**Hand-over after visit: four-channel personal pipetting workstation**

The customer runs small assay laboratories where one person pipettes plates by hand all day. They want a bench robot for a single user that moves liquid between plates, troughs and tubes with disposable tips. We expect to build 150 a year.

**Work**
- Four channels, each with its own volume and height: 1 to 1,000 µL (their largest tip), set in steps of 0.1 µL or finer.
- Each channel rises and falls at least 120 mm. Spacing runs from 9 mm (96-well plates) to 20 mm (tube racks).
- Working area at least 400 x 240 mm, with at least four places for standard plates, 127.76 x 85.48 mm.
- It also carries plates of up to 250 g between at least three places, and gives them a quarter turn.
- Their tips have a 6.6 mm bore with a groove 0.2 mm deep, 2.1 mm above an inner shoulder. Laboratory staff must be able to change worn tip seals with one hand tool.

**Place**
- An island bench, with people along both long sides. At most 650 x 1,100 mm and 850 mm high when shut; 1,300 mm is free above the bench for anything that opens.
- Under 55 kg, for two people to lift.
- Guards on both long sides. The main travel axes must be dead while one is open. A guard opens with 30 N or less and stays where it is left.
- Wiped daily with 70% ethanol. A spilled plate must not reach the electrics.
- Mains 100 to 240 V; Ethernet to a PC.

**Money and maker**
- Works cost near 9,000 euros. All tooling together: 15,000 euros.
- We are a small instrument builder with a machine and sheet shop. Two fitters do all the assembly.

# The design

## What the brief fixes

The 9 mm spacing is the hardest number. Everything at a channel's nose must be narrower than 9 mm, yet each channel needs its own lift, volume, spacing and tip drives. That makes 16 small motors, and the plate carrier and main axes add five more.

I use these working loads:

- **Along the deck:** 15 kg moving at 1.5 m/s² needs 23 N. With friction I take 30 N.
- **Across the deck:** 15 N.
- **Closing a tip seal:** 45 N, the largest force in a channel.
- **Head overhang:** I allow 100 N hanging 120 mm in front of its guides.

## Moving the head, not the liquid

| Choice | Alternative | Why it loses |
|---|---|---|
| Fixed deck, travelling bridge | Travelling deck | A 400 mm deck sweeps 800 mm and shakes open plates |
| Belt on both sides of the bridge | Belt on one side | 30 N at the far rail, 385 mm away, puts 30 x 385 / 58.8 = 196 N on each end of one guide block |
| Channels facing alternate ways | All facing one way | 15 mm motors do not fit side by side at 9 mm |
| Four-start lift screw, 2 mm lead | Plain M3, 0.5 mm lead | 140 mm takes 280 turns instead of 70 |
| Covers from bent sheet | Injection moulding | Twelve ABS pieces share 15,000 euros: 1,250 each, too little for moulds |

One motor turns both long belts through a 15 mm cross shaft, so the bridge stays square. The pulleys move 100 mm a turn behind a 2.4 to 1 reduction. At 0.42 N·m the motor gives 0.42 x 2.4 x 2π / 0.1 = 63 N before losses, against 30 N.

The rails sit on the outer faces of two channel-section side beams. The power supply and main board lie between the beams, under the deck.

The head hangs on two rails 53 mm apart on the cross beam. The overhang puts 100 x 120 / 53 = 226 N on each block, which a 9 mm guide carries: catalogues rate its long block at about 4,000 N static.

## Four channels in 27 mm

Channels 1 and 2 hang from a rear plate, 3 and 4 from a front plate turned round to face it. Neighbours on one plate are then 18 mm apart. That takes a 15 mm motor, a 17 mm guide block and a 15.88 mm column. Only the noses interleave; they are 8.6 mm wide, with 0.4 mm between them.

Each column slides on two short cross rails, driven by its own M3 screw, and the row opens from 9 to 24 mm. Both halves use the same parts.

The lift screw's long lead does not lock itself. The motor's 0.6 N·mm detent holds 2π x 0.6 / 2 = 1.9 N before friction. Whether a channel stays up without power must be tested.

## Measuring 1 µL and 1,000 µL with one piston

A 5.5 mm piston has 23.76 mm² of area. A 46 mm stroke sweeps 1,093 µL, which leaves a little for blowing out. The motor makes 24 steps a turn, through a 10 to 1 gearhead and a 0.5 mm lead: 0.5 / 240 x 23.76 = 0.05 µL a step. A sprung nut takes up the play.

The piston runs through a 1 mm O-ring in a 0.8 mm space, squeezed 20%.

## Holding the tip by its groove

At half efficiency the lift motor gives about 2π x 4.2 x 0.5 / 2 = 6.6 N, too little to jam tips onto a taper. So the nose enters with clearance: the relaxed ring is 6.5 mm across in the 6.6 mm bore. A sleeve then squeezes the ring from 1.45 to 1.2 mm high. At constant volume it grows to about 6.8 mm and catches the groove.

One screw carries two threads. Turned back, its M4 lifts the sleeve 7 mm while its left-hand M3 drives the ejector down 5 mm. Separate drives would need a fifth motor in each channel.

The ring sits on a stop disc with a 2 mm hexagon socket, so one key frees it.

## Plates, spills and side guards

Five pedestals hold plates. Three stand high, so that 54 mm tips hang through their rack and end 12 mm above the deck. The gripper closes on a plate's two long sides and turns 270°. One low pedestal stands turned by a quarter, or no nest would take a plate that the gripper has turned. It is 142 mm wide and its neighbour 100 mm, so with 2 mm between them their middles are 123 mm apart.

The deck's open holes are blind, the pedestal pillars are sealed in their threads, and foam closes the far edge. The sunken bay at the near end is a closed tray, since open corners would let a spill run onto the floor: its corners are welded, and its only holes are those of its five screws, which are set on sealant. The floor has drains, and the power supply stands 5 mm above it.

The side guards are doors that swing up 80°, so they need no room beside the bench. Their panes reach down to 3 mm above the rim; if they ended with their frames, they would leave a gap of 130 to 170 mm. They hang 11 mm outside the rim, though, and a finger can pass through that slot to the moving bridge. A strip 8 mm thick along the rim's outer face must narrow it to about 4 mm. An 11 N·m friction hinge holds each door against an estimated 7.8 N·m of weight when shut and 8.1 N·m about 15° into the swing, for which 8 N·m would be too little. The head travels 260 mm across the deck, which keeps the gripper's rods 2.5 mm off the closed pane; with 270 mm they would run 7.5 mm into it. The corners of a plate being turned reach 12 mm further than the rods, so the gripper must turn it at least 10 mm short of the right-hand end. Solenoid bolts lock them, and the bolts' switches, in series, are to hold a relay on the main board that feeds both belt motors.

## Making 150 a year without hard tools

| Pieces | Material | Process | What it asks |
|---|---|---|---|
| Floor, deck, legs, channel plates | Aluminium 6061-T6 | Laser-cut plate, drilled | Stock thickness |
| Side beams | Aluminium 6063-T6 | Sawn profile, drilled | One section throughout |
| Cross beam, columns, cylinders, frames, pedestals | Aluminium 6061-T6 | Milled | Corner radii, few set-ups |
| Lower deck, drive cover | Stainless 304 | Laser, bent; lower deck's corners welded | Holes clear of bends |
| Pistons, stop discs | Stainless 303 | Turned; piston ground | Lead-ins for seals |
| Squeeze sleeves | Stainless 304 | Sawn tube, ground | One bore |
| Squeeze yokes | Phosphor bronze | Milled | Flat outline |
| Hood, head and tower shells | ABS | Cut sheet, bent hot | 3 mm throughout |
| Caps, grille, belt clamps | PA12 | Powder printed | Walls that print soundly |
| Front rim | Polyurethane | Cast in a soft mould | Even wall, 1° draft |
| Door panes | PETG | Laser | Wide screw holes |

Motors with encoders, linear guides, belts, pulleys, hinges, locks, pressure sensors and the 42 V supply are bought.

## Building it with two fitters

1. Fit feet, supply, main board and connector panel to the floor; then beams, rails, shaft and belts.
2. Add legs and cross beam. Square the bridge in the slots of its belt clamps, then lay its cables.
3. Build and leak-test each channel on the bench. Screw it to its column with its stop disc in a gauge on the channel plate, because of the 0.4 mm gaps.
4. Join the two head halves, hang the head on the bridge, then fit the gripper and its cables.
5. Fit covers, doors, rim, deck and pedestals. Calibrate by weighing.

## Check against the brief

| Target | Verdict |
|---|---|
| 650 x 1,100 x 850 mm shut | Met: about 550 x 970 x 741 mm, with the bridge at its near end; the screens named below add some 20 mm to length and height |
| 1,300 mm when open | Met: about 1,150 mm |
| Under 55 kg | To be weighed: 47 kg by estimate as drawn, and about 52 kg with 1.7 m² of screens in 2 mm PETG (4.3 kg) and fixings (1 kg) |
| 1 to 1,000 µL | Stroke met, 1,093 µL swept; accuracy at 1 µL to be tested. Missed with tips over 54 + 12 = 66 mm, which touch the deck; 1,000 µL tips are longer than the 54 mm ones drawn. Once the customer's tip length is known, the high pedestals must be raised by a little more than the excess; whether such tips then still lift clear of their rack, and the rack clears the raised gripper, must be worked out |
| Steps of 0.1 µL | Met: 0.05 µL |
| Own volume and height, 120 mm lift | Met: 140 mm |
| Spacing 9 to 20 mm | Met: 9 to 24 mm |
| Troughs and tubes | Not shown: raised 54 mm tips end 130 mm above a low nest's floor, less with longer tips; the customer must give the heights of tubes and racks |
| Area 400 x 240 mm, four places | Five places, met. Each channel sweeps 460 x 260 mm, but all four share only 260 - 27 = 233 mm of width. The customer must say whether 240 mm has to be common; if so, the head needs 7 mm more travel, and panes or gripper rods must make room |
| Carry 250 g between three places, quarter turn | Places and turn met: three straight nests within the gripper's reach and a fourth turned by a quarter, with 270° of turn; grip to be tested |
| Guards on both long sides | Missed: the doors close down to the rim, but a finger can pass between panes and rim, and the sides ahead of and above the doors are open |
| Customer's tips | Seal and pull-off force to be tested, once the ring's squeeze allows for its tolerance |
| Seal change with one tool | Met: 2 mm key |
| Main axes dead with a guard open | To be tested: the switches are wired, but the relay must first be designed into the main board's circuit |
| Guard opens with 30 N, stays put | Estimated (11 + 8.1) / 0.74 = 26 N, to be tested. Of the weight, 0.5 kg at 0.38 m, or 1.9 N·m, comes from the panes' reach down to the rim |
| 70% ethanol | To be tested: door panes and window are of PETG, because acrylic would stand detergent only; a wiping trial must confirm it, also on the bent and glued ABS shells, which alcohol can crack under stress |
| Spilled plate | To be tested, on the deck and in the closed bay at the near end |
| 100 to 240 V, Ethernet | Met: the supply takes 100 to 240 V, and an RJ45 socket holds an Ethernet converter |
| 9,000 euros; 15,000 euros tooling | Not costed: prices of parts, fitting hours and the rim's mould must be added up before release |

The near end and top are open too, so a hand can still reach in. Fixed screens must close the top, the sides ahead of and above the doors, the far end above its wall, and the near end, clear of the head, which overhangs the rim there by 36 mm. What carries these screens, and how the waste bay is emptied and the keys are reached past them, has still to be worked out.

One trade-off remains. The gripper cannot reach the left-hand high pedestal, which is therefore kept for tips. The tip ring's fit stays open: it overlaps the tip's bore by only 0.1 mm a side, so ring wear decides how often it is changed. A ring 0.08 mm thinner, within the usual tolerance, would grow only to about 6.5 mm and miss the bore, so a deeper squeeze or closer-sized rings must be worked out.

The model that follows has neither the screens, nor the strips along the rim, nor pedestals raised for 1,000 µL tips. All of them must be in it before its release.

design.py (build123d, millimetres) builds the pieces and their assembly, and ends with product, the parts list, where each made piece names the folder of its shop programs. Its other words: bodies: what moves as one, the first standing still; joins: how the copies of a body hold; joints: a tree, each at 0 in the pose drawn; stops: copies that meet at the end of a range; couples: gears, screws, belts and cables; followers: pushed along until they touch; order: each copy with the way it comes from, and how far; show: about six seconds of the product at work; carries: the load of its use; yearly: how many are made in a year; spec: the ratings, loads, sizes and flows of such a product; harnesses: wires and cables with their ends, holds and runs, cut to length. Part 1 of 4:

FILE: design.py
"""Four-channel pipetting workstation. y runs along the deck, x across it."""
from contextlib import contextmanager
from math import cos, pi, radians, sin

from build123d import *


X, Y, Z = Vector(1, 0, 0), Vector(0, 1, 0), Vector(0, 0, 1)
CUT, KEEP, SIDES = Mode.SUBTRACT, Mode.INTERSECT, (1, -1)
PITCH = {1.6: 0.35, 2: 0.4, 2.5: 0.45, 3: 0.5, 4: 0.7, 5: 0.8, 6: 1, 8: 1.25}
CLEAR = {1.6: 1.8, 2: 2.4, 3: 3.4, 4: 4.5, 5: 5.5, 6: 6.6}
SHEET, GAUGE, PLATE, HEAVY, BAR, WALL = 1.52, 3.04, 6.35, 9.53, 15.88, 3
PRESS = 0.03


def grid(xs, ys, zs):
    """Every point of the given coordinates; each may be one number or several."""
    xs, ys, zs = [v if hasattr(v, "__iter__") else [v] for v in (xs, ys, zs)]
    return [Vector(x, y, z) for x in xs for y in ys for z in zs]


def pair(half, middle=0):
    return middle + half, middle - half


def shift(points, by):
    return [p + by for p in points]


# Ball guides: rail width, rail height, overall height, block width, block length, block holes across and along, screw
GUIDES = {5: (5, 3.6, 6, 12, 16, 8, 0, 2), 7: (7, 4.8, 8, 17, 30.8, 12, 13, 2),
          9: (9, 6.5, 10, 20, 40, 15, 16, 3), 15: (15, 10, 16, 32, 58.8, 25, 25, 3)}
RAIL_BORES, BLOCK_THREAD = {5: (3.6, 0.8), 7: (4.2, 2.3), 9: (6, 3.5), 15: (6, 4.5)}, {5: 1.5, 7: 2.5, 9: 3, 15: 4}


def sinking(thickness, length):
    """How far a countersunk head lies under the face for its tip to end 0.5 above the floor of a 9 mm block's hole."""
    return thickness + BLOCK_THREAD[9] - 0.5 - length


# Base
HALF_W, FRONT, BACK, RIM_Z, RIM_W, RIM_R, CORNER_END, SILL_X, SILL_Z = 257.5, 6, 921, 110, 17.5, 48, 51.5, 143, 88
FLOOR_Z, BEAM_H, BEAM_X, BEAM_WEB, BEAM_Y = 24, 76, 192.5, 8, (35, 840)
UNDER, BEAM_TOP, BEAM_MID = FLOOR_Z - PLATE, FLOOR_Z + BEAM_H, FLOOR_Z + BEAM_H / 2
DECK_T, DECK_X, DECK_Y, BAY_X, BAY_END, BAY_Z = 4.76, 207.5, (30, 790), 128, 192, 64
DECK_Z, DRIVE_COVER_X, DECK_NOTCH = BEAM_TOP + DECK_T, 231, (4, 20)
SEAL, SEAL_GAP = 3, 2  # foam between the deck and the drive cover
DECK_SPOTS = grid(132, pair(5, 525), DECK_Z) + grid(119, 525, DECK_Z)
DRAINS = grid(pair(203), (190, 400, 610, 770), UNDER) + grid(pair(80), (85, 175), UNDER) + grid(0, (280, 470, 780), UNDER)
DECK_SCREWS = grid(pair(152), (94, 167, 458, 750), DECK_Z)
COVER_SCREWS = grid(pair(152), (802, 830), BEAM_TOP)
BAY_SCREWS = grid(pair(104), 127, BAY_Z) + grid(0, 127, BAY_Z) + grid((-116, 0), 48, BAY_Z)
FEET = grid(pair(215), (130, 875), UNDER)
RIM_SCREWS = grid(pair(246), [(CORNER_END + 845) / 2 + y for y in (-360, 0, 360)], UNDER)
FRONT_RIM_SCREWS = grid((*pair(60), *pair(190)), 17.5, UNDER)
KEYS = grid((*pair(164), *pair(194)), FRONT, 78)
PANEL_SCREWS = grid(pair(110), BACK - 14, UNDER)
EAR_SCREWS = grid((0, -130), BACK, 54)
PANEL_T, REAR_RIM_T = 1.9, 4
SOCKET_Z, INLET_X, AUX_X, NET_X = 41, 72, -28, -68
AUX, NET = (19.3, 10.7, 25), (19.6, 17.6, 32)  # body and hole spacing of the D-sub 9 and the RJ45
SUPPLY_LIFT = 5  # keeps the supply off a wet floor
SUPPLY_AT, MAIN_AT = Vector(75, 660, FLOOR_Z + SUPPLY_LIFT), Vector(-60, 570, FLOOR_Z)
SUPPLY_SCREWS = shift(grid(pair(35), pair(80), 0), SUPPLY_AT)
EARTH_AT, PANEL_EARTH = Vector(0, 860, FLOOR_Z), Vector(135, BACK - PANEL_T, 68)
MAIN_BOARD, AXIS_BOARD, BOARD_T, BOARD_LIFT = (110, 140), (46, 130), 1.6, 5
STRAP_T, STRAPS = 1.5, (Pos(-105, 10, 0) * Rot(0, 0, -22), Pos(182, 914, 0) * Rot(0, 0, 182.5))
STRAP_HOLES = grid(0, pair(14, 84), UNDER)
STRAP_SCREWS = [(place * Pos(q)).position for place in STRAPS for q in STRAP_HOLES]
TONGUE_X = pair(15, STRAPS[1].position.X)  # the rear strap turns over the floor plate, clear of the rim
HOOP_X, HOOP_Y, HOOP_T, HOOP_H = (-131, 146), (52, 205), 10, 25.4

# Long drive: T5 belts on 20 teeth behind a 2.4 to 1 reduction
BRIDGE_RANGE, BRIDGE_Y, SHAFT_Y, IDLER_Y, SHAFT_Z, BELT_X, PULLEY_R = (-400, 60), 676, 815, 52, 85, 230.5, 15.5
SHAFT_D, BEARING_D, BEARING_X, BEARING_SCREWS_Y = 15, 24, BEAM_X + HEAVY, pair(19, SHAFT_Y)
LONG_RAIL_Y = BRIDGE_Y + sum(BRIDGE_RANGE) / 2
LONG_RAIL = BRIDGE_RANGE[1] - BRIDGE_RANGE[0] + GUIDES[15][4]
LONG_RAIL_HOLES = range(-240, 241, 120)
LONG_BUFFER = (6.4, 30, 10)  # bore, diameter, height
LONG_STOPS = pair((LONG_RAIL + LONG_BUFFER[1]) / 2, LONG_RAIL_Y)
TENSION_Y, TENSION_T = (78, 102), 12
LONG_MOTOR = Vector(-60, 740, 65)
LONG_MOTOR_FEET = grid(LONG_MOTOR.X + 20, pair(22, LONG_MOTOR.Y), FLOOR_Z)
REDUCER_X, LARGE_R = LONG_MOTOR.X + 17, 14.9

# The bridge's flat cable rolls under a guard, below the left belt
GUARD_X, GUARD_Y, GUARD_Z = (-253.5, -240, -221), (225, 755), 64
GUARD_SCREWS = grid(-248.5, (*pair(245, sum(GUARD_Y) / 2), sum(GUARD_Y) / 2), FLOOR_Z)
FLOOR_ANCHOR, LEG_ANCHOR, ANCHOR_ARM = Vector(-229, 520, FLOOR_Z), Vector(0, BRIDGE_Y, 46.5), 12
SHELF_Z = 54

# Pedestals: SBS nests for a footprint of 127.76 x 85.48
NEST, NEST_T, HIGH_LIFT, LOW_LIFT = (86, 128), 7, 35, 10  # between corner posts; tips hang through the high ones
SITES = grid((-80, 22, 124), 280, DECK_Z + HIGH_LIFT) + grid((68, -55), 430, DECK_Z + LOW_LIFT)  # tips, source, target and two spare
NEST_POSTS = grid(pair(44), pair(30), 0)
NESTS = [Pos(site) * Rot(0, 0, 90 if site is SITES[4] else 0) for site in SITES]  # the last takes a plate turned by a quarter
NEST_SCREWS = [[(nest * Pos(q)).position for q in NEST_POSTS] for nest in NESTS]
PLATE_H, WELL_DEPTH, RACK_H, TIP_L, TIP_COLLAR = 14.35, 11, 21, 54, 3

# End wall and doors
POST_Y, POST_W, POST_TOP, WALL_TOP, HORN_R, HORN_X = 883, 76, 460, 557, 56, 188
POST_X = HALF_W - BAR / 2
WALL_SCREWS = grid(pair(POST_X), (130, 290, 448), 0)
PIVOT_Z, STOP_R, DOOR_X, DOOR_DROOP, DOOR_SWING, PANE_T = 425, 25, 259, 3, 80, 4
LOCK_R, LOCK_ANGLE = 42, -118  # the door's hub covers the bolt over the whole swing, so its switch closes only with the door shut
LOCK_Y, LOCK_Z = LOCK_R * cos(radians(LOCK_ANGLE)), PIVOT_Z + LOCK_R * sin(radians(LOCK_ANGLE))
DOOR_L, DOOR_TOP, DOOR_LOW, DOOR_BAND, DOOR_NOSE = 752, 30, -145, 22, 88
PANE_SCREWS = grid(0, (-70, -250, -430, -610), 17) + grid(0, -685, (-45, -125))

# Bridge
LEG_X, LEG_Y, LEG_Z, HOOD_X, HOOD_Z, HOOD_R, BEZEL_Y = 208.5, (639, 714), (42, 486), 231, (107, 560), 50, 633
LEG_TOP = 530  # the legs rise behind the fascia and carry it
FACE_Y, FACE_X, FACE_Z, FASCIA_TOP, SLOT_X, SLOT_TOP = 636.5, 220, (351, 468), 545, 206, 497
FACE_SCREWS = grid((*pair(54), *pair(157)), FACE_Y, (358, 459)) + grid(pair(203), FACE_Y, (368, 446))
WEB_Y, CHANNEL_Z, UPPER_SEAT = (652.5, FACE_Y + 25), (373, 441), 642
LEG_SCREWS = grid(0, 652, (361, 456, 476))
HOOD_SCREWS = grid(pair(LEG_X + HEAVY / 2), LEG_Y[1], (160, 460))
HEAD_RANGE, CARRIAGE_X, UPPER_Z, LOWER_Z = (-50, 210), -85, 479, 426  # ends before the gripper's rods reach the closed door
LOWER_RAIL_X = CARRIAGE_X + sum(HEAD_RANGE) / 2
UPPER_RAIL, LOWER_RAIL = 400, HEAD_RANGE[1] - HEAD_RANGE[0] + GUIDES[9][4]
UPPER_RAIL_HOLES, LOWER_RAIL_HOLES = range(-190, 191, 20), (-140, -40, 40, 140)
HEAD_BUFFER = (3.2, 14, 6)  # bore, diameter, height
HEAD_STOPS = pair((LOWER_RAIL + HEAD_BUFFER[1]) / 2, LOWER_RAIL_X)
CROSS_X, CROSS_Y, CROSS_Z, CROSS_R = 183, 646.5, 395, 6.1  # GT2 belt on 20 teeth
CROSS_MOTOR_SCREWS = grid(pair(15.5, -CROSS_X), WEB_Y[1], pair(15.5, CROSS_Z))  # NEMA 17
MOTOR_PLATE_SCREWS, BEAM_ANCHOR = grid(-CROSS_X, WEB_Y[1], pair(32, CROSS_Z)), Vector(-60, WEB_Y[1], 438)
LINK_SCREWS = grid(pair(26, CARRIAGE_X), 632, 402)
CROSS_CLAMP_SCREWS = grid(pair(9, CARRIAGE_X), 638, 408)
LONG_FEED, CROSS_FEED = -20 * 5 / 360, 20 * 2 / 360  # mm a degree, from teeth and pitch
REDUCTION = 48 / 20

# Head and tower
HEAD_X, HEAD_W, HEAD_FRONT, HEAD_Z, CAP_Z, GRILLE_Z, GRILLE_END = -52, 124, 386, (318, 660), 685, 608, (-18, 450)
HEAD_R, HEAD_L = pair(HEAD_W / 2, HEAD_X)
TOWER_X, TOWER_FRONT, TOWER_Z = (-200, -115), 476, (400, 530, 670)
MOUNT_Y = 632 - PLATE
COVER_X, COVER_Y, COVER_Z, COVER_R, WINDOW_X, WINDOW_Z = (-126, -12), (370, 470), (316, 595), 36, -28, (484, 579)
COVER_C = (COVER_X[0] + COVER_R, COVER_Y[0] + COVER_R)
BARS_Z = [WINDOW_Z[0] + 7 + 11.5 * i for i in range(8)]
TOP_SCREW = Vector(HEAD_X, 433, CAP_Z - WALL)
HEAD_SCREWS = grid(HEAD_R - WALL, MOUNT_Y + PLATE / 2, (360, 600))
TOWER_SCREWS = grid(TOWER_X[0] + WALL, MOUNT_Y + PLATE / 2, (415, 510, 550, 645))
HEAD_TABS = grid(HEAD_L + WALL / 2, MOUNT_Y, (425, 635))  # the shells' inner walls plug into the mount plate
TOWER_TABS = grid(TOWER_X[1] - WALL / 2, MOUNT_Y, (465, 600))
CHAIN_AT, CHAIN_R, CHAIN_W = Vector(-117.5, 590, 700), 32.5, 32
CHAIN_SCREWS = grid(pair(CHAIN_R, CHAIN_AT.X), MOUNT_Y, 642)
BOOM_AT = Vector(-40, 632, 491.5)  # carries the cable into the bridge

# Channels, about the stop disc's shoulder at the top of its lift; y points away from the row
HEAD_GAP, ROW_Z, WELL_PITCH, OPEN_PITCH, LIFT, STROKE = 35, 306, 9, 24, 140, 46
LIFT_STARTS = 4
LANES = (-WELL_PITCH / 2, 1.5 * WELL_PITCH)
SPREADS = [x * (OPEN_PITCH / WELL_PITCH - 1) for x in LANES]
NOSE_W, PISTON_D, PISTON_END, TUBE_D, TUBE_BORE, DRIVE_Y, LIFT_Y = 8.6, 5.5, 5, 3.6, 1.3, 13, 38
SLEEVE_D, SLEEVE_BORE, SLEEVE_SEAT, GUIDE_D, SLEEVE_TOP, PLUG_Z, PIN_D = 6, 4, 6.35, 6.5, 75, (83, 97), 2.5
RING_Z, RIM_OF_TIP, EJECT, EJECTOR_Z, YOKE_Z, YOKE_T = (1.8, 3), 6, 5, (7, 30), 34, 6  # the 1.45 ring is squeezed by 17%
EJECTOR_MOUTH = (6.9, 2)  # diameter and depth: it passes over the relaxed ring
RELEASE = EJECT * PITCH[4] / PITCH[3]  # one screw of two hands lifts the sleeve as it drives the ejector down
CYLINDER_Z, SQUEEZE_Z, SENSOR_AT, GLAND_T = (YOKE_Z + YOKE_T + RELEASE, 150), 53, Vector(0, 13, 131), 5
SQUEEZE_THREADS = SQUEEZE_Z - YOKE_Z + 1, SQUEEZE_Z - EJECTOR_Z[1] + YOKE_T + EJECT  # where the M4 and the left-hand M3 end
FRAME_Y, FRAME_TOP, BLOCK_Z, PISTON_Z, LIFT_Z = (21, 44), 190, 172, 219, 198
GLAND_SCREWS, CYLINDER_SCREWS, CYLINDER_PINS = [grid(0, ys, CYLINDER_Z[1]) for ys in ((7.5, 17.5), 28, pair(4.5, 28))]
COLUMN_Y, PLATE_Y, SPREAD_RAILS_Z, SPREAD_NUTS_Z, SPREAD_MOTOR_X = (52, 60), 66, (52, 160), (88, 118), -26
LIFT_RAIL, LIFT_RAIL_Z, LIFT_RAIL_HOLES = 174, 101, (-75, -30, 0, 45)
SPREAD_RAIL, SPREAD_RAIL_X, SPREAD_RAIL_HOLES = 64, 12, (-28, 17)
SPREAD_STOPS = grid(pair(SPREAD_RAIL / 2 + 2.75, SPREAD_RAIL_X), PLATE_Y, SPREAD_RAILS_Z[0] - 4.5)
BRACKET_SCREWS = grid(-15, PLATE_Y, (82, 102))
TIE_RODS = grid(pair(50), PLATE_Y, (29, 264))
AXIS_BOARDS = grid((-24, 24), PLATE_Y + PLATE, 175)
ROW_Y = MOUNT_Y - HEAD_GAP - PLATE - PLATE_Y
HALVES = [Pos(HEAD_X, ROW_Y, ROW_Z) * Rot(0, 0, turn) for turn in (0, 180)]

# Gripper
GRIP_X, GRIP_Z, GRIP_RANGE, GRIP_SCREW_Y, GRIP_MOTOR_Z = -136, 440, (-15, 70), 588, 556
GRIP_RAIL, GRIP_RAIL_Z, GRIP_RAIL_HOLES = GRIP_RANGE[1] - GRIP_RANGE[0] + GUIDES[9][4], GRIP_Z + sum(GRIP_RANGE) / 2, (-55, 5, 45)
GRIP_STOPS = grid(GRIP_X + 7, MOUNT_Y, pair(GRIP_RAIL / 2 + 2.75, GRIP_RAIL_Z))
MAST_W, MAST_T, MAST_TOP = 25.4, 12.7, 470
MAST_Y = MOUNT_Y - GUIDES[9][2] - MAST_T / 2
MAST_ENDS = grid(pair(7, GRIP_X), MAST_Y, 0)
SHELF_SCREWS = grid(pair(7, GRIP_X), MOUNT_Y, GRIP_MOTOR_Z + 20)
GRIP_BOARD = Vector(-173.5, MOUNT_Y, 567)
WRIST, RING_D, RING_WALL, RING_H, WRIST_SWING = Vector(-9, 472, 189), 66, 2.5, 20, 135
JAW_Z, JAW_X, JAW_T, JAW_RANGE, ROD_Y, HAND = -21.5, 48, 10, (-29, 4), 15, 38  # about the wrist
JAW_FACE, GRIP_LEAD, PARK_LIFT, WRIST_D, WRIST_SCREW_Z, BUSH_D = 13, 2, 60, 8, -4.5, 5.5
LEAD_WAY = Vector(-HAND / 2, 0, JAW_Z + 11), 5, HAND / 2 + 5  # mouth, width and length of the groove for the jaw motor's leads


def board_holes(size):
    return grid(pair(size[0] / 2 - 4), pair(size[1] / 2 - 4), 0)


# ---- Features

def outline(*corners):
    """A polygon; a third number rounds that corner."""
    with BuildSketch() as sketch:
        Polygon(*[c[:2] for c in corners], align=None)
        for u, v, *radius in corners:
            if radius:
                fillet(sketch.vertices().sort_by_distance((u, v, 0))[0], radius[0])
    return sketch.sketch


def rect(us, vs, *radius):
    return outline(*[(u, v, *radius) for u, v in ((us[0], vs[0]), (us[1], vs[0]), (us[1], vs[1]), (us[0], vs[1]))])


def strip(t, *corners):
    """The section of a bent sheet that lies to the left of the line through the corners."""
    points = [Vector(c[:2]) for c in corners]
    lefts = [Z.cross(b - a).normalized() for a, b in zip(points, points[1:])]
    other = []
    for p, c, a, b in zip(points, corners, lefts[:1] + lefts, lefts + lefts[-1:]):
        q = p + (a + b) * (t / (1 + a.dot(b)))
        other.append((q.X, q.Y, *[r - t if a.cross(b).Z > 0 else r + t for r in c[2:]]))
    return outline(*corners, *other[::-1])


def slab(axis, span, section, mode=Mode.ADD):
    """Extrudes a section in (y, z), (x, z) or (x, y) between two places along x, y or z."""
    plane, way = {"x": (Plane.YZ, X), "y": (Plane.XZ, Y), "z": (Plane.XY, Z)}[axis]
    return extrude(Pos(way * min(span)) * (plane * section), abs(span[1] - span[0]), dir=way, mode=mode)


def block(xs, ys, zs, mode=Mode.ADD):
    with Locations((sum(xs) / 2, sum(ys) / 2, sum(zs) / 2)):
        Box(*[abs(b - a) for a, b in (xs, ys, zs)], mode=mode)


def facing(at, way, across=None):
    return Plane(origin=at, z_dir=way, x_dir=across or (Y if abs(way.X) > 0.9 else X)).location


def rods(points, way, d, length, mode=Mode.ADD):
    with Locations([facing(p, way) for p in points]):
        Cylinder(d / 2, length, align=(Align.CENTER, Align.CENTER, Align.MIN), mode=mode)


def holes(points, way, d, depth):
    rods(points, way, d, depth, CUT)


def cones(points, way, d, depth):
    with Locations([facing(p, way) for p in points]):
        Cone(d / 2, 0, depth, align=(Align.CENTER, Align.CENTER, Align.MIN), mode=CUT)


def tapped(points, way, size, depth):
    """Blind threads, with the tap drill three pitches deeper."""
    core, deep = size - PITCH[size], depth + 3 * PITCH[size]
    holes(points, way, size, depth)
    holes(points, way, core, deep)
    cones(shift(points, way * deep), way, core, 0.3 * core)


def reamed(points, way, d, depth):
    """Blind fitting holes, with the drill 1 mm deeper."""
    holes(points, way, d, depth)
    holes(points, way, round(d - 0.2, 1), depth + 1)


def sunk(points, way, size, depth, below=0):
    holes(points, way, CLEAR[size], depth)
    cones(points, way, 2.24 * size + 2 * below, 1.12 * size + below)


def turned(*steps, bore=0):
    """Diameters along z, each as (d, from, to)."""
    for d, start, end in steps:
        rods([Z * start], Z, d, end - start)
    if bore:
        holes([Z * -1000], Z, bore, 2000)


def shaped(profile):
    """A round body through these points, each as (d, z)."""
    revolve(Plane.XZ * outline((0, profile[0][1]), *[(d / 2, z) for d, z in profile], (0, profile[-1][1])), Axis.Z)


def slots(axis, span, centres, length, width, angle=0):
    with BuildSketch() as sketch, Locations(centres):
        SlotOverall(length, width, rotation=angle)
    slab(axis, span, sketch.sketch, CUT)


def arc_slot(radius, start, sweep, width):
    with BuildSketch() as sketch:
        with BuildLine(mode=Mode.PRIVATE):
            arc = CenterArc((0, 0), radius, start, sweep)
        SlotArc(arc, width)
    return sketch.sketch


def polar(radius, angle, centre=(0, 0)):
    return centre[0] + radius * cos(radians(angle)), centre[1] + radius * sin(radians(angle))


# ---- Base

def make_floor_plate():
    with BuildPart() as p:
        x, y, r = HALF_W - WALL - 0.5, FRONT + WALL + 0.5, RIM_R - WALL
        slab("z", (UNDER, FLOOR_Z), outline((-x, y, r), (x, y, r), (x, BACK - 4), (-x, BACK - 4)))
        slab("z", (UNDER, FLOOR_Z), rect(TONGUE_X, (BACK - 10, BACK + REAR_RIM_T + 1), 3))
        for d, points in ((4.5, DECK_SCREWS + SUPPLY_SCREWS), (8, FEET), (5.5, grid(pair(POST_X - 2), pair(24, POST_Y), 0)),
                          (4, RIM_SCREWS + FRONT_RIM_SCREWS + PANEL_SCREWS + BAY_SCREWS),
                          (4, LONG_MOTOR_FEET + [EARTH_AT]), (6, STRAP_SCREWS), (10, DRAINS),
                          (3, shift(board_holes(MAIN_BOARD), MAIN_AT) + GUARD_SCREWS + [FLOOR_ANCHOR + X * ANCHOR_ARM])):
            holes([Vector(q.X, q.Y, UNDER) for q in points], Z, d, PLATE)
    return p.part


def make_side_beam():  # alike above and below, so that it serves on either side
    with BuildPart() as p:
        h, web, toe = BEAM_H / 2, BEAM_X - BEAM_WEB, 142
        slab("y", BEAM_Y, outline((toe, -h), (BEAM_X, -h), (BEAM_X, h), (toe, h), (toe, h - 7), (web, h - 7), (web, 7 - h), (toe, 7 - h)))
        holes([Vector(q.X, q.Y, -h) for q in DECK_SCREWS[:4]], Z, 4, BEAM_H)
        holes([Vector(q.X, q.Y, -h) for q in COVER_SCREWS[:2]], Z, 3, BEAM_H)
        holes([Vector(q.X, q.Y, -h) for q in shift(NEST_POSTS[:2], SITES[2])], Z, CLEAR[5], BEAM_H)  # room for the pillars' studs
        axles = pair(SHAFT_Z - BEAM_MID)
        for d, ys, zs in ((3, [LONG_RAIL_Y + y for y in LONG_RAIL_HOLES], 0), (6, LONG_STOPS, pair(12)), (5, TENSION_Y, axles),
                          (SHAFT_D + 1, SHAFT_Y, axles), (4, BEARING_SCREWS_Y, axles), (14, MAIN_AT.Y, pair(22))):
            holes(grid(BEAM_X, ys, zs), -X, d, BEAM_WEB)
    return p.part


def make_deck():
    with BuildPart() as p:
        (near, far), x, y = DECK_Y, DECK_X - DECK_NOTCH[0], DECK_Y[0] + DECK_NOTCH[1]
        half = [(BAY_X, BAY_END, 4), (BAY_X, near, 3), (x, near, 3), (x, y, 1), (DECK_X, y, 1), (DECK_X, far, 1)]
        slab("z", (BEAM_TOP, DECK_Z), outline(*half, *[(-u, *rest) for u, *rest in half[::-1]]))
        sunk(DECK_SCREWS, -Z, 4, DECK_T)
        holes([Vector(q.X, q.Y, DECK_Z) for posts in NEST_SCREWS for q in posts], -Z, 4, DECK_T)
        holes(DECK_SPOTS, -Z, 4.2, 1.5)  # blind, so that nothing drips through
        cones(shift(DECK_SPOTS, Z * -1.5), -Z, 4.2, 0.3 * 4.2)
    return p.part


def make_deck_seal():  # as cut; the drive cover squeezes it by a third
    with BuildPart() as p:
        block(pair(DECK_X - 1), (DECK_Y[1], DECK_Y[1] + SEAL), (BEAM_TOP + 0.5, DECK_Z))
    return p.part


def bay_form(inset):
    """The bay's outside, or its hollow."""
    with BuildPart() as p:
        block(pair(BAY_X + SHEET - inset), (FRONT + WALL + 2 + inset, BAY_END + SHEET - inset), (BAY_Z + inset, BEAM_TOP - 0.5 + inset))
        fillet(p.edges().group_by(Axis.Z)[0], 2 * SHEET - inset)
    return p.part


def make_lower_deck():  # a bent tray with welded corners, so that a spill stays in it
    with BuildPart() as p:
        add(bay_form(0))
        add(bay_form(SHEET), mode=CUT)
        # The front lip stands under the sill and keeps tips out of the chassis
        block(pair(200), (0, DECK_Y[0] + 5), (SILL_Z - WALL - 2, BEAM_TOP), CUT)
        holes(BAY_SCREWS, Z, 4.5, SHEET)
    return p.part


def make_rim_side():  # about the middle of its length
    with BuildPart() as p:
        low, inner = UNDER - WALL, HALF_W - RIM_W
        half = (POST_Y - POST_W / 2 - CORNER_END) / 2 - 0.8
        slab("y", pair(half), strip(WALL, (inner, low), (HALF_W, low, 3.5), (HALF_W, RIM_Z, 4.5), (inner, RIM_Z)))
        holes(shift(RIM_SCREWS[:3], Y * -RIM_SCREWS[1].Y), -Z, 5.5, WALL)
    return p.part


def front_rim_form(inset):
    """The front rim's outside, or its hollow; both open toward the deck with 1 degree of draft."""
    x, low, top, sill = HALF_W + 5, UNDER - WALL + inset, RIM_Z - 0.8 - inset, SILL_Z - inset
    ramp = [(x, top), (SILL_X + 22 + inset / 4, top, 40 - inset), (SILL_X - 3 + inset / 4, sill + 7, 5 + inset)]
    dip = [(10 + inset / 2, sill + 7, 7 - inset), (2 + inset / 2, sill, 4 + inset), (-122 - inset / 2, sill, 4 + inset), (-130 - inset / 2, sill + 7, 7 - inset)]
    with BuildPart() as p:
        face = outline((-x, low), (x, low), *ramp, *dip, *[(-u, *rest) for u, *rest in ramp[::-1]])
        extrude(Plane.XZ.offset(-FRONT) * face.faces()[0], -70, taper=-1)
        slab("z", (0, 120), rect(pair(HALF_W - inset), (FRONT + inset, 200), RIM_R - inset), KEEP)
    return p.part


def rim_opening():
    with BuildPart() as p:
        slab("z", (-50, 150), rect(pair(HALF_W - RIM_W), (FRONT + RIM_W, 200), RIM_R - RIM_W))
        block(pair(300), (CORNER_END, 200), (-50, 150))
        for q in FRONT_RIM_SCREWS:
            slab("z", (0, 20), outline((q.X - 2.25, q.Y - 3, 2), (q.X + 2.25, q.Y - 3, 2), (q.X + 3.5, 30), (q.X - 3.5, 30)))
    return p.part


def make_front_rim():
    with BuildPart() as p:
        add(front_rim_form(0))
        fillet([e for e in p.edges() if e.center().Z > SILL_Z - 1 and e.bounding_box().max.Y < 60 or e.center().Z > 100 and abs(e.center().X) > HALF_W - 1], 3.5)
        add([front_rim_form(WALL), rim_opening()], mode=CUT)
        for key in KEYS:
            block(pair(12, key.X), (0, 20), pair(6, key.Z), CUT)
    return p.part


def make_rear_rim():
    with BuildPart() as p:
        low = UNDER - WALL
        slab("y", (BACK, BACK + REAR_RIM_T), outline((-HALF_W, low), (-140, low, 8), (-140, 47, 2), (-123, 47, 3), (-123, 60, 2), (-7, 60, 2), (-7, 47, 3),
                                            (7, 47, 3), (7, 60, 2), (140, 60, 6), (140, low, 8), (HALF_W, low), (HALF_W, 100), (130, 100, 10),
                                            (118, 92, 10), (-118, 92, 10), (-130, 100, 10), (-HALF_W, 100)))
        block((TONGUE_X[0] + 0.5, TONGUE_X[1] - 0.5), (BACK, BACK + REAR_RIM_T), (low, FLOOR_Z + 0.5), CUT)
        holes(EAR_SCREWS + grid(pair(POST_X), BACK, 70), Y, 4.5, REAR_RIM_T)
    return p.part


def make_connector_panel():
    with BuildPart() as p:
        t = PANEL_T
        slab("x", pair(145), strip(t, (BACK - 24, UNDER - t), (BACK, UNDER - t, 2 * t), (BACK, 77)))
        holes(PANEL_SCREWS, -Z, 4.5, t)
        holes(EAR_SCREWS, -Y, 5.4, t)
        holes([PANEL_EARTH], Y, 4, t)
        for x, w, h in ((INLET_X, 104, 26), (AUX_X, 19.7, 11.1), (NET_X, 20, 18)):
            block(pair(w / 2, x), (BACK - t, BACK), pair(h / 2, SOCKET_Z), CUT)
        holes(grid((*pair(AUX[2] / 2, AUX_X), *pair(NET[2] / 2, NET_X)), BACK, SOCKET_Z), -Y, 3.2, t)
    return p.part


def make_drive_cover():
    with BuildPart() as p:
        top, edge = BEAM_TOP + BOARD_LIFT + SHEET, DECK_Y[1] + SEAL_GAP
        slab("x", pair(DRIVE_COVER_X), strip(SHEET, (BACK - 0.5, 84), (BACK - 0.5, top, 6), (edge + 5, top)))
        slab("x", pair(DECK_X), strip(SHEET, (edge + 10, top), (edge, top, 2 * SHEET), (edge, BEAM_TOP - 3)))
        for s in SIDES:
            block((s * 141, s * DECK_X), (edge, edge + SHEET), (0, BEAM_TOP + 0.4), CUT)  # clears the side beams
        holes(COVER_SCREWS, Z, 3.4, 10)
    return p.part


def make_strap_clamp():
    with BuildPart() as p:
        top = UNDER - STRAP_T
        slab("z", (top - GAUGE, top), rect(pair(14), (STRAP_HOLES[0].Y + 10, STRAP_HOLES[1].Y - 10), 4))
        holes(STRAP_HOLES, -Z, CLEAR[6], 10)
    return p.part


def make_cable_guard():
    with BuildPart() as p:
        foot, web, edge = GUARD_X
        slab("y", GUARD_Y, strip(SHEET, (foot, FLOOR_Z), (web, FLOOR_Z, 2 * SHEET), (web, GUARD_Z - SHEET, SHEET), (edge, GUARD_Z - SHEET)))
        holes(GUARD_SCREWS, Z, CLEAR[3], SHEET)
    return p.part


def make_cable_shelf():  # from the left leg's face, between two washers that keep it from turning
    with BuildPart() as p:
        block((-20, 0), pair(7.7, BRIDGE_Y), (LEG_Z[0], SHELF_Z))
        block((-20, -2), pair(1.6, BRIDGE_Y), (SHELF_Z - 3, SHELF_Z - 1.5), CUT)
        block((-3.5, -2), pair(1.6, BRIDGE_Y), (SHELF_Z - 3, SHELF_Z), CUT)
        holes([LEG_ANCHOR], -X, CLEAR[3], 6)
        holes([LEG_ANCHOR - X * 6], -X, 6.2, 14)
    return p.part


def make_bearing_plate():
    with BuildPart() as p:
        slab("x", pair(HEAVY / 2), rect(pair(25, SHAFT_Y), (SHAFT_Z - 20, BEAM_TOP), 3))
        holes(grid(-HEAVY, SHAFT_Y, SHAFT_Z), X, BEARING_D - 0.01, 2 * HEAVY)
        holes(grid(-HEAVY, BEARING_SCREWS_Y, SHAFT_Z), X, CLEAR[4], 2 * HEAVY)
    return p.part


def make_tension_plate():
    with BuildPart() as p:
        slab("x", pair(TENSION_T / 2), rect((IDLER_Y - 12, TENSION_Y[1] + 14), pair(11, SHAFT_Z), 3))
        slots("x", pair(TENSION_T), [(y, SHAFT_Z) for y in TENSION_Y], 12, 5.5)
        holes(grid(-TENSION_T / 2, IDLER_Y, SHAFT_Z), X, 8, TENSION_T)
    return p.part


STUD_SHOULDER = BELT_X - 11.1 - BEAM_X - TENSION_T
STUD_END = STUD_SHOULDER + 22.3


def make_idler_stud():
    with BuildPart() as p:
        turned((8, -TENSION_T, -2), (6.2, -2, 0), (12, 0, STUD_SHOULDER), (7.96, STUD_SHOULDER, STUD_END))
        tapped([Z * STUD_END], -Z, 5, 10)
        holes(grid(6, 0, 7), -X, 4, 12)  # for a tommy bar
    return p.part


SHAFT_HALF = BELT_X + 11
SHAFT_FLATS = (*pair(BELT_X - 16), REDUCER_X - 8)


def make_cross_shaft():
    with BuildPart() as p:
        Cylinder(SHAFT_D / 2, 2 * SHAFT_HALF, rotation=(0, -90, 0))
        for x in SHAFT_FLATS:
            block(pair(4, x), pair(4), (SHAFT_D / 2 - 0.5, SHAFT_D), CUT)
    return p.part


def make_shaft_spacer():  # between bearing and pulley
    with BuildPart() as p:
        turned((SHAFT_D + 2, 0, BELT_X - 20.2 - BEARING_X - 1), bore=SHAFT_D + 0.2)
    return p.part


def make_motor_bracket():
    with BuildPart() as p:
        x, y, z = LONG_MOTOR
        slab("y", pair(32, y), strip(GAUGE, (x, z + 31), (x, FLOOR_Z, 2 * GAUGE), (x + 32, FLOOR_Z)))
        holes([LONG_MOTOR], X, 38.5, GAUGE)
        holes(grid(x, pair(23.57, y), pair(23.57, z)), X, 4.5, GAUGE)  # NEMA 23
        slots("z", (0, 30), [(q.X, q.Y) for q in LONG_MOTOR_FEET], 9, 4.5, 90)
    return p.part


def make_pedestal():  # SBS nest
    with BuildPart() as p:
        x, y, top = NEST[0] / 2, NEST[1] / 2, NEST_T + 5
        slab("z", (0, NEST_T), rect(pair(x + 7), pair(y + 7), 5))
        for i in SIDES:
            for j in SIDES:
                slab("z", (NEST_T, top), rect((i * x, i * (x + 6)), (j * (y - 22), j * (y - 7)), 2))
                slab("z", (NEST_T, top), rect((i * (x - 22), i * (x - 7)), (j * y, j * (y + 6)), 2))
        chamfer(p.edges().group_by(Axis.Z)[-1], 1.5)
        slab("z", (0, NEST_T), rect(pair(36.5), pair(55), 6), CUT)
        sunk(shift(NEST_POSTS, Z * NEST_T), -Z, 4, NEST_T)
    return p.part


def make_waste_hoop():
    with BuildPart() as p:
        (left, right), (near, far) = HOOP_X, HOOP_Y
        slab("z", (0, HOOP_H), strip(HOOP_T, (right, far), (left, far, 40), (left, near, 40), (right, near)))
    return p.part


def make_waste_bar():
    with BuildPart() as p:
        x = HOOP_X[1]
        slab("y", (HOOP_Y[0] + HOOP_T, HOOP_Y[1] - HOOP_T - 0.8), strip(3.18, (x - HOOP_H, 0), (x, 0), (x, HOOP_H)))
    return p.part


def make_waste_pad():
    with BuildPart() as p:
        block((HOOP_X[1], HOOP_X[1] + 6), (HOOP_Y[0] + 4, HOOP_Y[1] - 4), (0, 18))
    return p.part


# ---- End wall and doors

def make_right_post():  # about the middle of its section
    with BuildPart() as p:
        block(pair(BAR / 2), pair(POST_W / 2), (FLOOR_Z, POST_TOP))
        tapped(grid(-2, pair(24), FLOOR_Z), Z, 5, 12)
        tapped(grid(0, POST_W / 2, [70] + [q.Y for q in WALL_SCREWS[:3]]), -Y, 4, 9)
        for d, ys, zs in ((16.5, 0, PIVOT_Z), (5, pair(17), PIVOT_Z), (8 - PRESS, 0, PIVOT_Z - STOP_R),
                          (8.4, LOCK_Y, LOCK_Z), (3, LOCK_Y, pair(17, LOCK_Z))):
            holes(grid(-BAR / 2, ys, zs), X, d, BAR)
    return p.part


def make_left_post():
    return mirror(make_right_post(), Plane.YZ)


HORN_SLOTS, HORN_SLOT = [(HORN_X + 7, y) for y in (0, *pair(20), *pair(42))], (14, 2.4, 8)
HORN_SCREWS = [Vector(POST_X, 0, POST_TOP + 12), Vector(HALF_W - HORN_R + 1, 0, WALL_TOP - BAR / 2)]


def make_horn():  # about the middle of its width
    with BuildPart() as p:
        slab("y", pair(POST_W / 2), strip(BAR, (HALF_W, POST_TOP), (HALF_W, WALL_TOP, HORN_R), (HORN_X, WALL_TOP)))
        slots("z", (WALL_TOP - HORN_SLOT[2], WALL_TOP), HORN_SLOTS, *HORN_SLOT[:2], 90)
        holes(shift(HORN_SCREWS, Y * POST_W / 2), -Y, 2.3, 10)
        cones(shift(HORN_SCREWS, Y * (POST_W / 2 - 10)), -Y, 2.3, 0.7)
        mirror(split(bisect_by=Plane.ZX), Plane.XZ)
    return p.part


TOP_BAR_SCREWS = grid(pair(140), BACK, WALL_TOP - 8)


def make_end_wall():
    with BuildPart() as p:
        slab("y", (BACK, BACK + SHEET), outline((-HALF_W, 109), (HALF_W, 109), (HALF_W, WALL_TOP, HORN_R), (-HALF_W, WALL_TOP, HORN_R)))
        holes([Vector(q.X, BACK, q.Y) for q in WALL_SCREWS] + TOP_BAR_SCREWS, Y, 4.5, SHEET)
        holes([Vector(s * q.X, BACK, q.Z) for q in HORN_SCREWS for s in SIDES], Y, 3.4, SHEET)
    return p.part


def make_top_bar():
    with BuildPart() as p:
        slab("x", pair(HORN_X - 0.3), rect((BACK - BAR, BACK), (WALL_TOP - BAR, WALL_TOP), 3))
        tapped(TOP_BAR_SCREWS, -Y, 4, 9)
    return p.part


def make_door_frame():  # about its pivot
    with BuildPart() as p:
        band, nose = DOOR_TOP - DOOR_BAND, DOOR_NOSE - DOOR_L
        slab("x", pair(HEAVY / 2), outline((34, DOOR_TOP, 10), (6 - DOOR_L, DOOR_TOP, 60), (-DOOR_L, DOOR_LOW, 12), (nose, DOOR_LOW, 5),
                                           (nose, band, 90), (-34, band, 10), (-34, -78, 20), (34, -78, 20)))
        fillet(p.edges().filter_by(Axis.X, reverse=True), 3)
        slab("x", pair(HEAVY), rect(pair(5.05), pair(5.05), 2.1), CUT)  # takes the hinge's square
        slab("x", pair(HEAVY), arc_slot(STOP_R, -90 - DOOR_DROOP + 0.45, DOOR_SWING - 0.9, 8.4), CUT)
        holes(grid(-HEAVY, *polar(LOCK_R, LOCK_ANGLE - DOOR_DROOP)), X, 9.5, 2 * HEAVY)
        holes(shift(PANE_SCREWS, X * -HEAVY), X, 4, 2 * HEAVY)
    return p.part


def make_door_pane():  # with the door shut, its lower edge lies level, 3 above the rim
    with BuildPart() as p:
        back, front, droop = -45, 30 - DOOR_L, radians(DOOR_DROOP)
        back_low, front_low = [(RIM_Z + 3 - PIVOT_Z - y * sin(droop)) / cos(droop) for y in (back, front)]
        slab("x", pair(PANE_T / 2), outline((back, DOOR_TOP - 4, 5), (front, DOOR_TOP - 4, 70), (front, front_low, 5), (back, back_low, 30)))
        holes(shift(PANE_SCREWS, X * -PANE_T), X, 5.5, 2 * PANE_T)
    return p.part


# ---- Bridge

LONG_BLOCK_SCREWS = grid(0, pair(12.5, BRIDGE_Y), pair(12.5, BEAM_MID))
LONG_CLAMP_SCREWS = grid(0, pair(12, BRIDGE_Y), SHAFT_Z + 6)


def make_leg():
    with BuildPart() as p:
        block(pair(HEAVY / 2), LEG_Y, (LEG_Z[0], LEG_TOP))
        for d, points in ((3.4, LONG_BLOCK_SCREWS), (4, LONG_CLAMP_SCREWS), (5.5, LEG_SCREWS), (3, [LEG_ANCHOR])):
            holes(shift(points, X * -HEAVY), X, d, 2 * HEAVY)
        slots("x", pair(HEAVY), [(701, 92)], 80, 12, 90)  # cable ways
        slots("x", pair(HEAVY), [(690, 430)], 40, 20, 90)
        tapped([Vector(0, q.Y, q.Z) for q in HOOD_SCREWS[:2]], -Y, 4, 9)
    return p.part


def make_cross_beam():
    with BuildPart() as p:
        block(pair(LEG_X), (FACE_Y, WEB_Y[1]), (FACE_Z[0], LEG_Z[1]))
        block(pair(LEG_X), (FACE_Y, WEB_Y[0]), CHANNEL_Z, CUT)
        block(pair(LEG_X), (FACE_Y, UPPER_SEAT), (FACE_Z[1], LEG_Z[1]), CUT)
        tapped(FACE_SCREWS, Y, 3, 6)
        tapped(grid(UPPER_RAIL_HOLES, UPPER_SEAT, UPPER_Z), Y, 3, 6)
        for d, xs, zs in ((3, [LOWER_RAIL_X + x for x in LOWER_RAIL_HOLES], LOWER_Z), (3, HEAD_STOPS, LOWER_Z + 7), (4, CROSS_X, CROSS_Z)):
            holes(grid(xs, WEB_Y[0], zs), Y, d, 10)
        slots("y", WEB_Y, [(-CROSS_X, CROSS_Z)], 25, 22.5)  # lets the motor's pulley through
        holes(MOTOR_PLATE_SCREWS[:1], -Y, 4, 10)
        tapped(MOTOR_PLATE_SCREWS[1:], -Y, 4, 9)
        tapped([BEAM_ANCHOR + Z * ANCHOR_ARM], -Y, 3, 7)
        for s in SIDES:
            tapped(shift(LEG_SCREWS, X * s * LEG_X), X * -s, 5, 12)
    return p.part


def make_motor_plate():  # slides behind the beam to tension the cross belt
    with BuildPart() as p:
        span = (WEB_Y[1], WEB_Y[1] + GAUGE)
        slab("y", span, rect(pair(22, -CROSS_X), pair(40, CROSS_Z), 3))
        slots("y", span, [(q.X, q.Z) for q in MOTOR_PLATE_SCREWS], 10, CLEAR[4])
        holes(grid(-CROSS_X, WEB_Y[1], CROSS_Z), Y, 22.4, GAUGE)
        sunk(CROSS_MOTOR_SCREWS, Y, 3, GAUGE)
    return p.part


def comb(axis, span, middle, length, level, pitch, thickness, depth):
    """The toothed slit that takes a belt's top run."""
    with BuildSketch() as sketch:
        add(rect(pair(50, middle), (level, level + thickness)))
        with Locations((middle, level - depth / 2)), GridLocations(pitch, 0, length // pitch + 1, 1):
            Rectangle(0.55 * pitch, depth)
    slab(axis, span, sketch.sketch, CUT)


def make_long_clamp():  # from the leg's face
    with BuildPart() as p:
        block((0, 27), pair(20), (SHAFT_Z, SHAFT_Z + 20.5))
        comb("x", (0, BELT_X + 10.1 - LEG_X - HEAVY), 0, 40, SHAFT_Z + PULLEY_R, 5, 1.2, 1.3)
        for span, width in (((0, 17), CLEAR[4]), ((17, 27), 8)):  # half a tooth of play, to square the bridge
            slots("x", span, [(q.Y - BRIDGE_Y, q.Z) for q in LONG_CLAMP_SCREWS], width + 2.5, width)
    return p.part


LOWER_BLOCK_SCREWS = grid(pair(8, CARRIAGE_X), 638, pair(7.5, LOWER_Z))


def make_carriage_link():  # reaches from the lower guide out through the face plate
    with BuildPart() as p:
        block(pair(32, CARRIAGE_X), (638, 642.5), (392, 439))
        for q in LINK_SCREWS:
            block(pair(6, q.X), (632, 638), (392, 412))
        holes(LINK_SCREWS, Y, 5, 11)
        sunk(CROSS_CLAMP_SCREWS, Y, 3, 5)
        sunk(LOWER_BLOCK_SCREWS, Y, 3, 5, sinking(4.5, 6))
    return p.part


def make_cross_clamp():
    with BuildPart() as p:
        block(pair(16, CARRIAGE_X), (642.5, 651.8), (CROSS_Z, 413))
        comb("y", (642.5, CROSS_Y + 3.1), CARRIAGE_X, 32, CROSS_Z + CROSS_R, 2, 0.8, 0.8)
        holes(CROSS_CLAMP_SCREWS, Y, 3.4, 14)
        holes(shift(CROSS_CLAMP_SCREWS, Y * 8.8), Y, 4, 5)
    return p.part


def make_face_plate():
    with BuildPart() as p:
        span = (FACE_Y - SHEET, FACE_Y)
        slab("y", span, rect(pair(FACE_X - 0.5), FACE_Z, 2))
        slab("y", span, rect(pair(175), (388, 426), 6), CUT)
        holes(FACE_SCREWS, -Y, 3.4, SHEET)
    return p.part


def arch(x, low, top, radius):
    return outline((-x, low), (x, low), (x, top, radius), (-x, top, radius))


def make_bezel():
    with BuildPart() as p:
        span = (BEZEL_Y, LEG_Y[0])
        slab("y", span, arch(HOOD_X, *HOOD_Z, HOOD_R))
        slab("y", span, arch(FACE_X, FACE_Z[0] - 0.5, FASCIA_TOP, 36), CUT)
        block(pair(214), span, (0, FACE_Z[0]), CUT)
    return p.part


def make_fascia():
    with BuildPart() as p:
        front, low = BEZEL_Y + 1, FACE_Z[1] + 0.5
        slab("y", (front, LEG_Y[0]), arch(FACE_X - 0.3, low, FASCIA_TOP, 36))
        for z in range(SLOT_TOP + 4, FASCIA_TOP - 4, 6):
            block(pair(HOOD_X), (front, front + 1.5), (z, z + 3), CUT)
        slab("y", (front, LEG_Y[0]), arch(SLOT_X, 0, SLOT_TOP, 10), CUT)
    return p.part


def make_hood():
    with BuildPart() as p:
        low, top = HOOD_Z
        slab("y", (LEG_Y[0] + 0.6, LEG_Y[1]), strip(WALL, (HOOD_X, low), (HOOD_X, top, HOOD_R), (-HOOD_X, top, HOOD_R), (-HOOD_X, low)))
    return p.part


def make_hood_back():
    with BuildPart() as p:
        span = (LEG_Y[1], LEG_Y[1] + WALL)
        slab("y", span, arch(HOOD_X, *HOOD_Z, HOOD_R))
        slab("y", span, arch(LEG_X, 0, FACE_Z[0], 6), CUT)
        slots("y", span, [(x, CROSS_Z) for x in range(-195, -150, 10)], 40, 4, 90)
        holes(HOOD_SCREWS, Y, 5.5, WALL)
    return p.part


# ---- Head

UPPER_BLOCK_SCREWS = grid(pair(8, CARRIAGE_X), MOUNT_Y, pair(7.5, UPPER_Z))
HEAD_POSTS = [Vector(HEAD_X + q.X, MOUNT_Y, ROW_Z + q.Z) for q in TIE_RODS]
GRIP_BOARD_PLACE = facing(GRIP_BOARD, -Y)


def tabs(points, play=0, mode=Mode.ADD):
    with Locations(points):
        Box(WALL + play, 2 * PLATE, 20 + play, mode=mode)


def make_mount_plate():
    with BuildPart() as p:
        left, right = TOWER_X[0] + WALL, HEAD_R - WALL
        slab("y", (MOUNT_Y, 632), outline((HEAD_L, HEAD_Z[0]), (right, HEAD_Z[0]), (right, HEAD_Z[1] - 0.5), (left, HEAD_Z[1] - 0.5),
                                          (left, TOWER_Z[0] - 8), (HEAD_L, TOWER_Z[0] - 8, 4)))
        board = [(GRIP_BOARD_PLACE * Pos(q)).position for q in board_holes(AXIS_BOARD)]
        rail = grid(GRIP_X, MOUNT_Y, [GRIP_RAIL_Z + z for z in GRIP_RAIL_HOLES])
        for d, points in ((5.5, LINK_SCREWS), (4, SHELF_SCREWS + CHAIN_SCREWS),
                          (3, board + rail + GRIP_STOPS + [BOOM_AT]), (13, [BOOM_AT - X * 12])):
            holes([Vector(q.X, MOUNT_Y, q.Z) for q in points], Y, d, PLATE)
        sunk(shift(HEAD_POSTS, Y * PLATE), -Y, 4, PLATE)
        sunk(UPPER_BLOCK_SCREWS, Y, 3, PLATE, sinking(PLATE, 8))
        tapped(HEAD_SCREWS, -X, 3, 6)
        tapped(TOWER_SCREWS, X, 3, 6)
        tabs(HEAD_TABS + TOWER_TABS, 1.6, CUT)
    return p.part


def head_wall(inset=0):
    return ((HEAD_L + inset, MOUNT_Y - 3.5), (HEAD_L + inset, HEAD_FRONT + inset, 30 - inset),
            (HEAD_R - inset, HEAD_FRONT + inset, 14 - inset), (HEAD_R - inset, 632))


def make_head_shell():
    with BuildPart() as p:
        slab("z", HEAD_Z, strip(WALL, *head_wall()))
        block((-200, GRILLE_END[0]), (0, GRILLE_END[1]), (GRILLE_Z, CAP_Z), CUT)
        block((-200, -60), (0, 425), WINDOW_Z, CUT)  # lets the boards' lamps through
        holes(HEAD_SCREWS, X, 3.4, WALL)
        tabs(HEAD_TABS)
    return p.part


def make_grille():
    with BuildPart() as p:
        slab("z", (GRILLE_Z, HEAD_Z[1]), strip(2.5, *head_wall(1.5)))
        for z in range(GRILLE_Z, HEAD_Z[1], 6):
            slab("z", (z, z + 4), strip(2, *head_wall()))
        block((-200, GRILLE_END[0]), (0, GRILLE_END[1]), (GRILLE_Z, CAP_Z), KEEP)
    return p.part


def dome(xs, ys, levels, radii, inset=0, mode=Mode.ADD):
    """A loft through rounded plans; each level is z and how far left, right, front and back are drawn in."""
    plans = []
    for z, left, right, front, back in levels:
        x0, x1, y0, y1 = xs[0] + left + inset, xs[1] - right - inset, ys[0] + front + inset, ys[1] - back - inset
        corners = zip((x0, x1, x1, x0), (y0, y0, y1, y1), [max(r - inset - left / 2, 1) for r in radii])
        plans.append(Pos(0, 0, min(z, CAP_Z - inset)) * outline(*corners))
    loft(plans, mode=mode)


def vent(xs, ys, radius):
    """The groove round a cap's lid, pierced along all four sides."""
    slab("z", (CAP_Z - 1.6, CAP_Z), rect(xs, ys, radius) - rect((xs[0] + 3.5, xs[1] - 3.5), (ys[0] + 3.5, ys[1] - 3.5), radius - 3), CUT)
    count = int((ys[1] - ys[0] - 12) / 11)
    rows = [sum(ys) / 2 + 11 * (i - (count - 1) / 2) for i in range(count)]
    slots("z", (CAP_Z - 6, CAP_Z), [(x, y) for x in (xs[0] + 1.75, xs[1] - 1.75) for y in rows], 8, 3, 90)
    slots("z", (CAP_Z - 6, CAP_Z), [(sum(xs) / 2, y) for y in (ys[0] + 1.75, ys[1] - 1.75)], xs[1] - xs[0] - 16, 2.5)

def make_head_cap():
    with BuildPart() as p:
        form = (HEAD_L, HEAD_R), (HEAD_FRONT, 632), [(HEAD_Z[1], 0, 0, 0, 0), (676, 7, 5, 2.5, 2.5), (CAP_Z, 15, 19, 6, 7)], (30, 14, 14, 4)
        dome(*form)
        dome(*form, WALL, CUT)
        vent((-86, -16), (397, 569), 7)
        block((-200, -75), (572, 640), (0, 700), CUT)
        for xs in ((HEAD_L, -88), (-14, HEAD_R)):  # seam
            block(xs, pair(0.75, 510), (HEAD_Z[1] + 3, CAP_Z), CUT)
        sunk([TOP_SCREW + Z * WALL], -Z, 3, WALL)
    return p.part


STAY_SCREWS = grid(HEAD_X, ROW_Y - PLATE_Y - PLATE, (ROW_Z + 252, ROW_Z + 264))


def make_cap_stay():
    with BuildPart() as p:
        y = STAY_SCREWS[0].Y
        slab("x", pair(6, HEAD_X), strip(GAUGE, (y, ROW_Z + 245), (y, TOP_SCREW.Z, 2 * GAUGE), (TOP_SCREW.Y - 7, TOP_SCREW.Z)))
        holes(STAY_SCREWS, -Y, 3.4, GAUGE)
        holes([TOP_SCREW], -Z, 3, GAUGE)
    return p.part


def cover_wall(inset=0):
    (left, right), (front, back) = COVER_X, COVER_Y
    return (left + inset, back), (left + inset, front + inset, COVER_R - inset), (right, front + inset, 13 - inset), (right, HEAD_FRONT)


def sector(angle, x):
    """The plan from a ray across the cover's round corner to a place on its front."""
    return outline(COVER_C, polar(80, angle, COVER_C), (COVER_C[0] - 60, 340), (x, 340), (x, COVER_C[1]))


def make_front_cover():
    with BuildPart() as p:
        slab("z", COVER_Z, strip(WALL, *cover_wall()))
        slab("z", WINDOW_Z, sector(205, -60), CUT)
        slab("y", (360, 380), rect((-80, WINDOW_X), WINDOW_Z, 5), CUT)
    return p.part


def make_window():
    with BuildPart() as p:
        slab("z", (WINDOW_Z[0] - 6, WINDOW_Z[1] + 6), strip(2, *cover_wall(WALL)) & sector(190, WINDOW_X + 2.5))
        for z in BARS_Z:
            slab("z", pair(1.4, z), sector(185, COVER_C[0] + 4), CUT)
    return p.part


def make_light_bars():
    with BuildPart() as p:
        slab("z", WINDOW_Z, strip(1.5, *cover_wall(WALL + 2)) & sector(207, COVER_C[0] + 9))
        for z in BARS_Z:
            slab("z", pair(1.1, z), strip(2.8, *cover_wall(WALL - 0.3)) & sector(207, COVER_C[0] + 3))
    return p.part


def ledge(inset):
    """The plan between the front cover and the head's shell."""
    return outline(*cover_wall(inset), (HEAD_L, HEAD_FRONT, 30), (HEAD_L, COVER_Y[1]))


def make_cover_brow():
    with BuildPart() as p:
        slab("z", (COVER_Z[1], COVER_Z[1] + 3), ledge(0))
        loft([Pos(0, 0, COVER_Z[1] + 3) * ledge(0), Pos(0, 0, COVER_Z[1] + 9) * ledge(5)])
    return p.part


def make_cover_trim():
    with BuildPart() as p:
        slab("z", (COVER_Z[1] + 9, GRILLE_Z), ledge(7))
    return p.part


def tower_shell(span, tab):
    with BuildPart() as p:
        left, right = TOWER_X
        slab("z", span, strip(WALL, (left, 632), (left, TOWER_FRONT, 13), (right, TOWER_FRONT, 13), (right, MOUNT_Y - 6)))
        holes(TOWER_SCREWS, -X, 3.4, WALL)
        tabs([tab])
    return p.part


def make_lower_tower():
    return tower_shell((TOWER_Z[0], TOWER_Z[1] - 0.75), TOWER_TABS[0])


def make_upper_tower():
    return tower_shell((TOWER_Z[1] + 0.75, TOWER_Z[2]), TOWER_TABS[1])
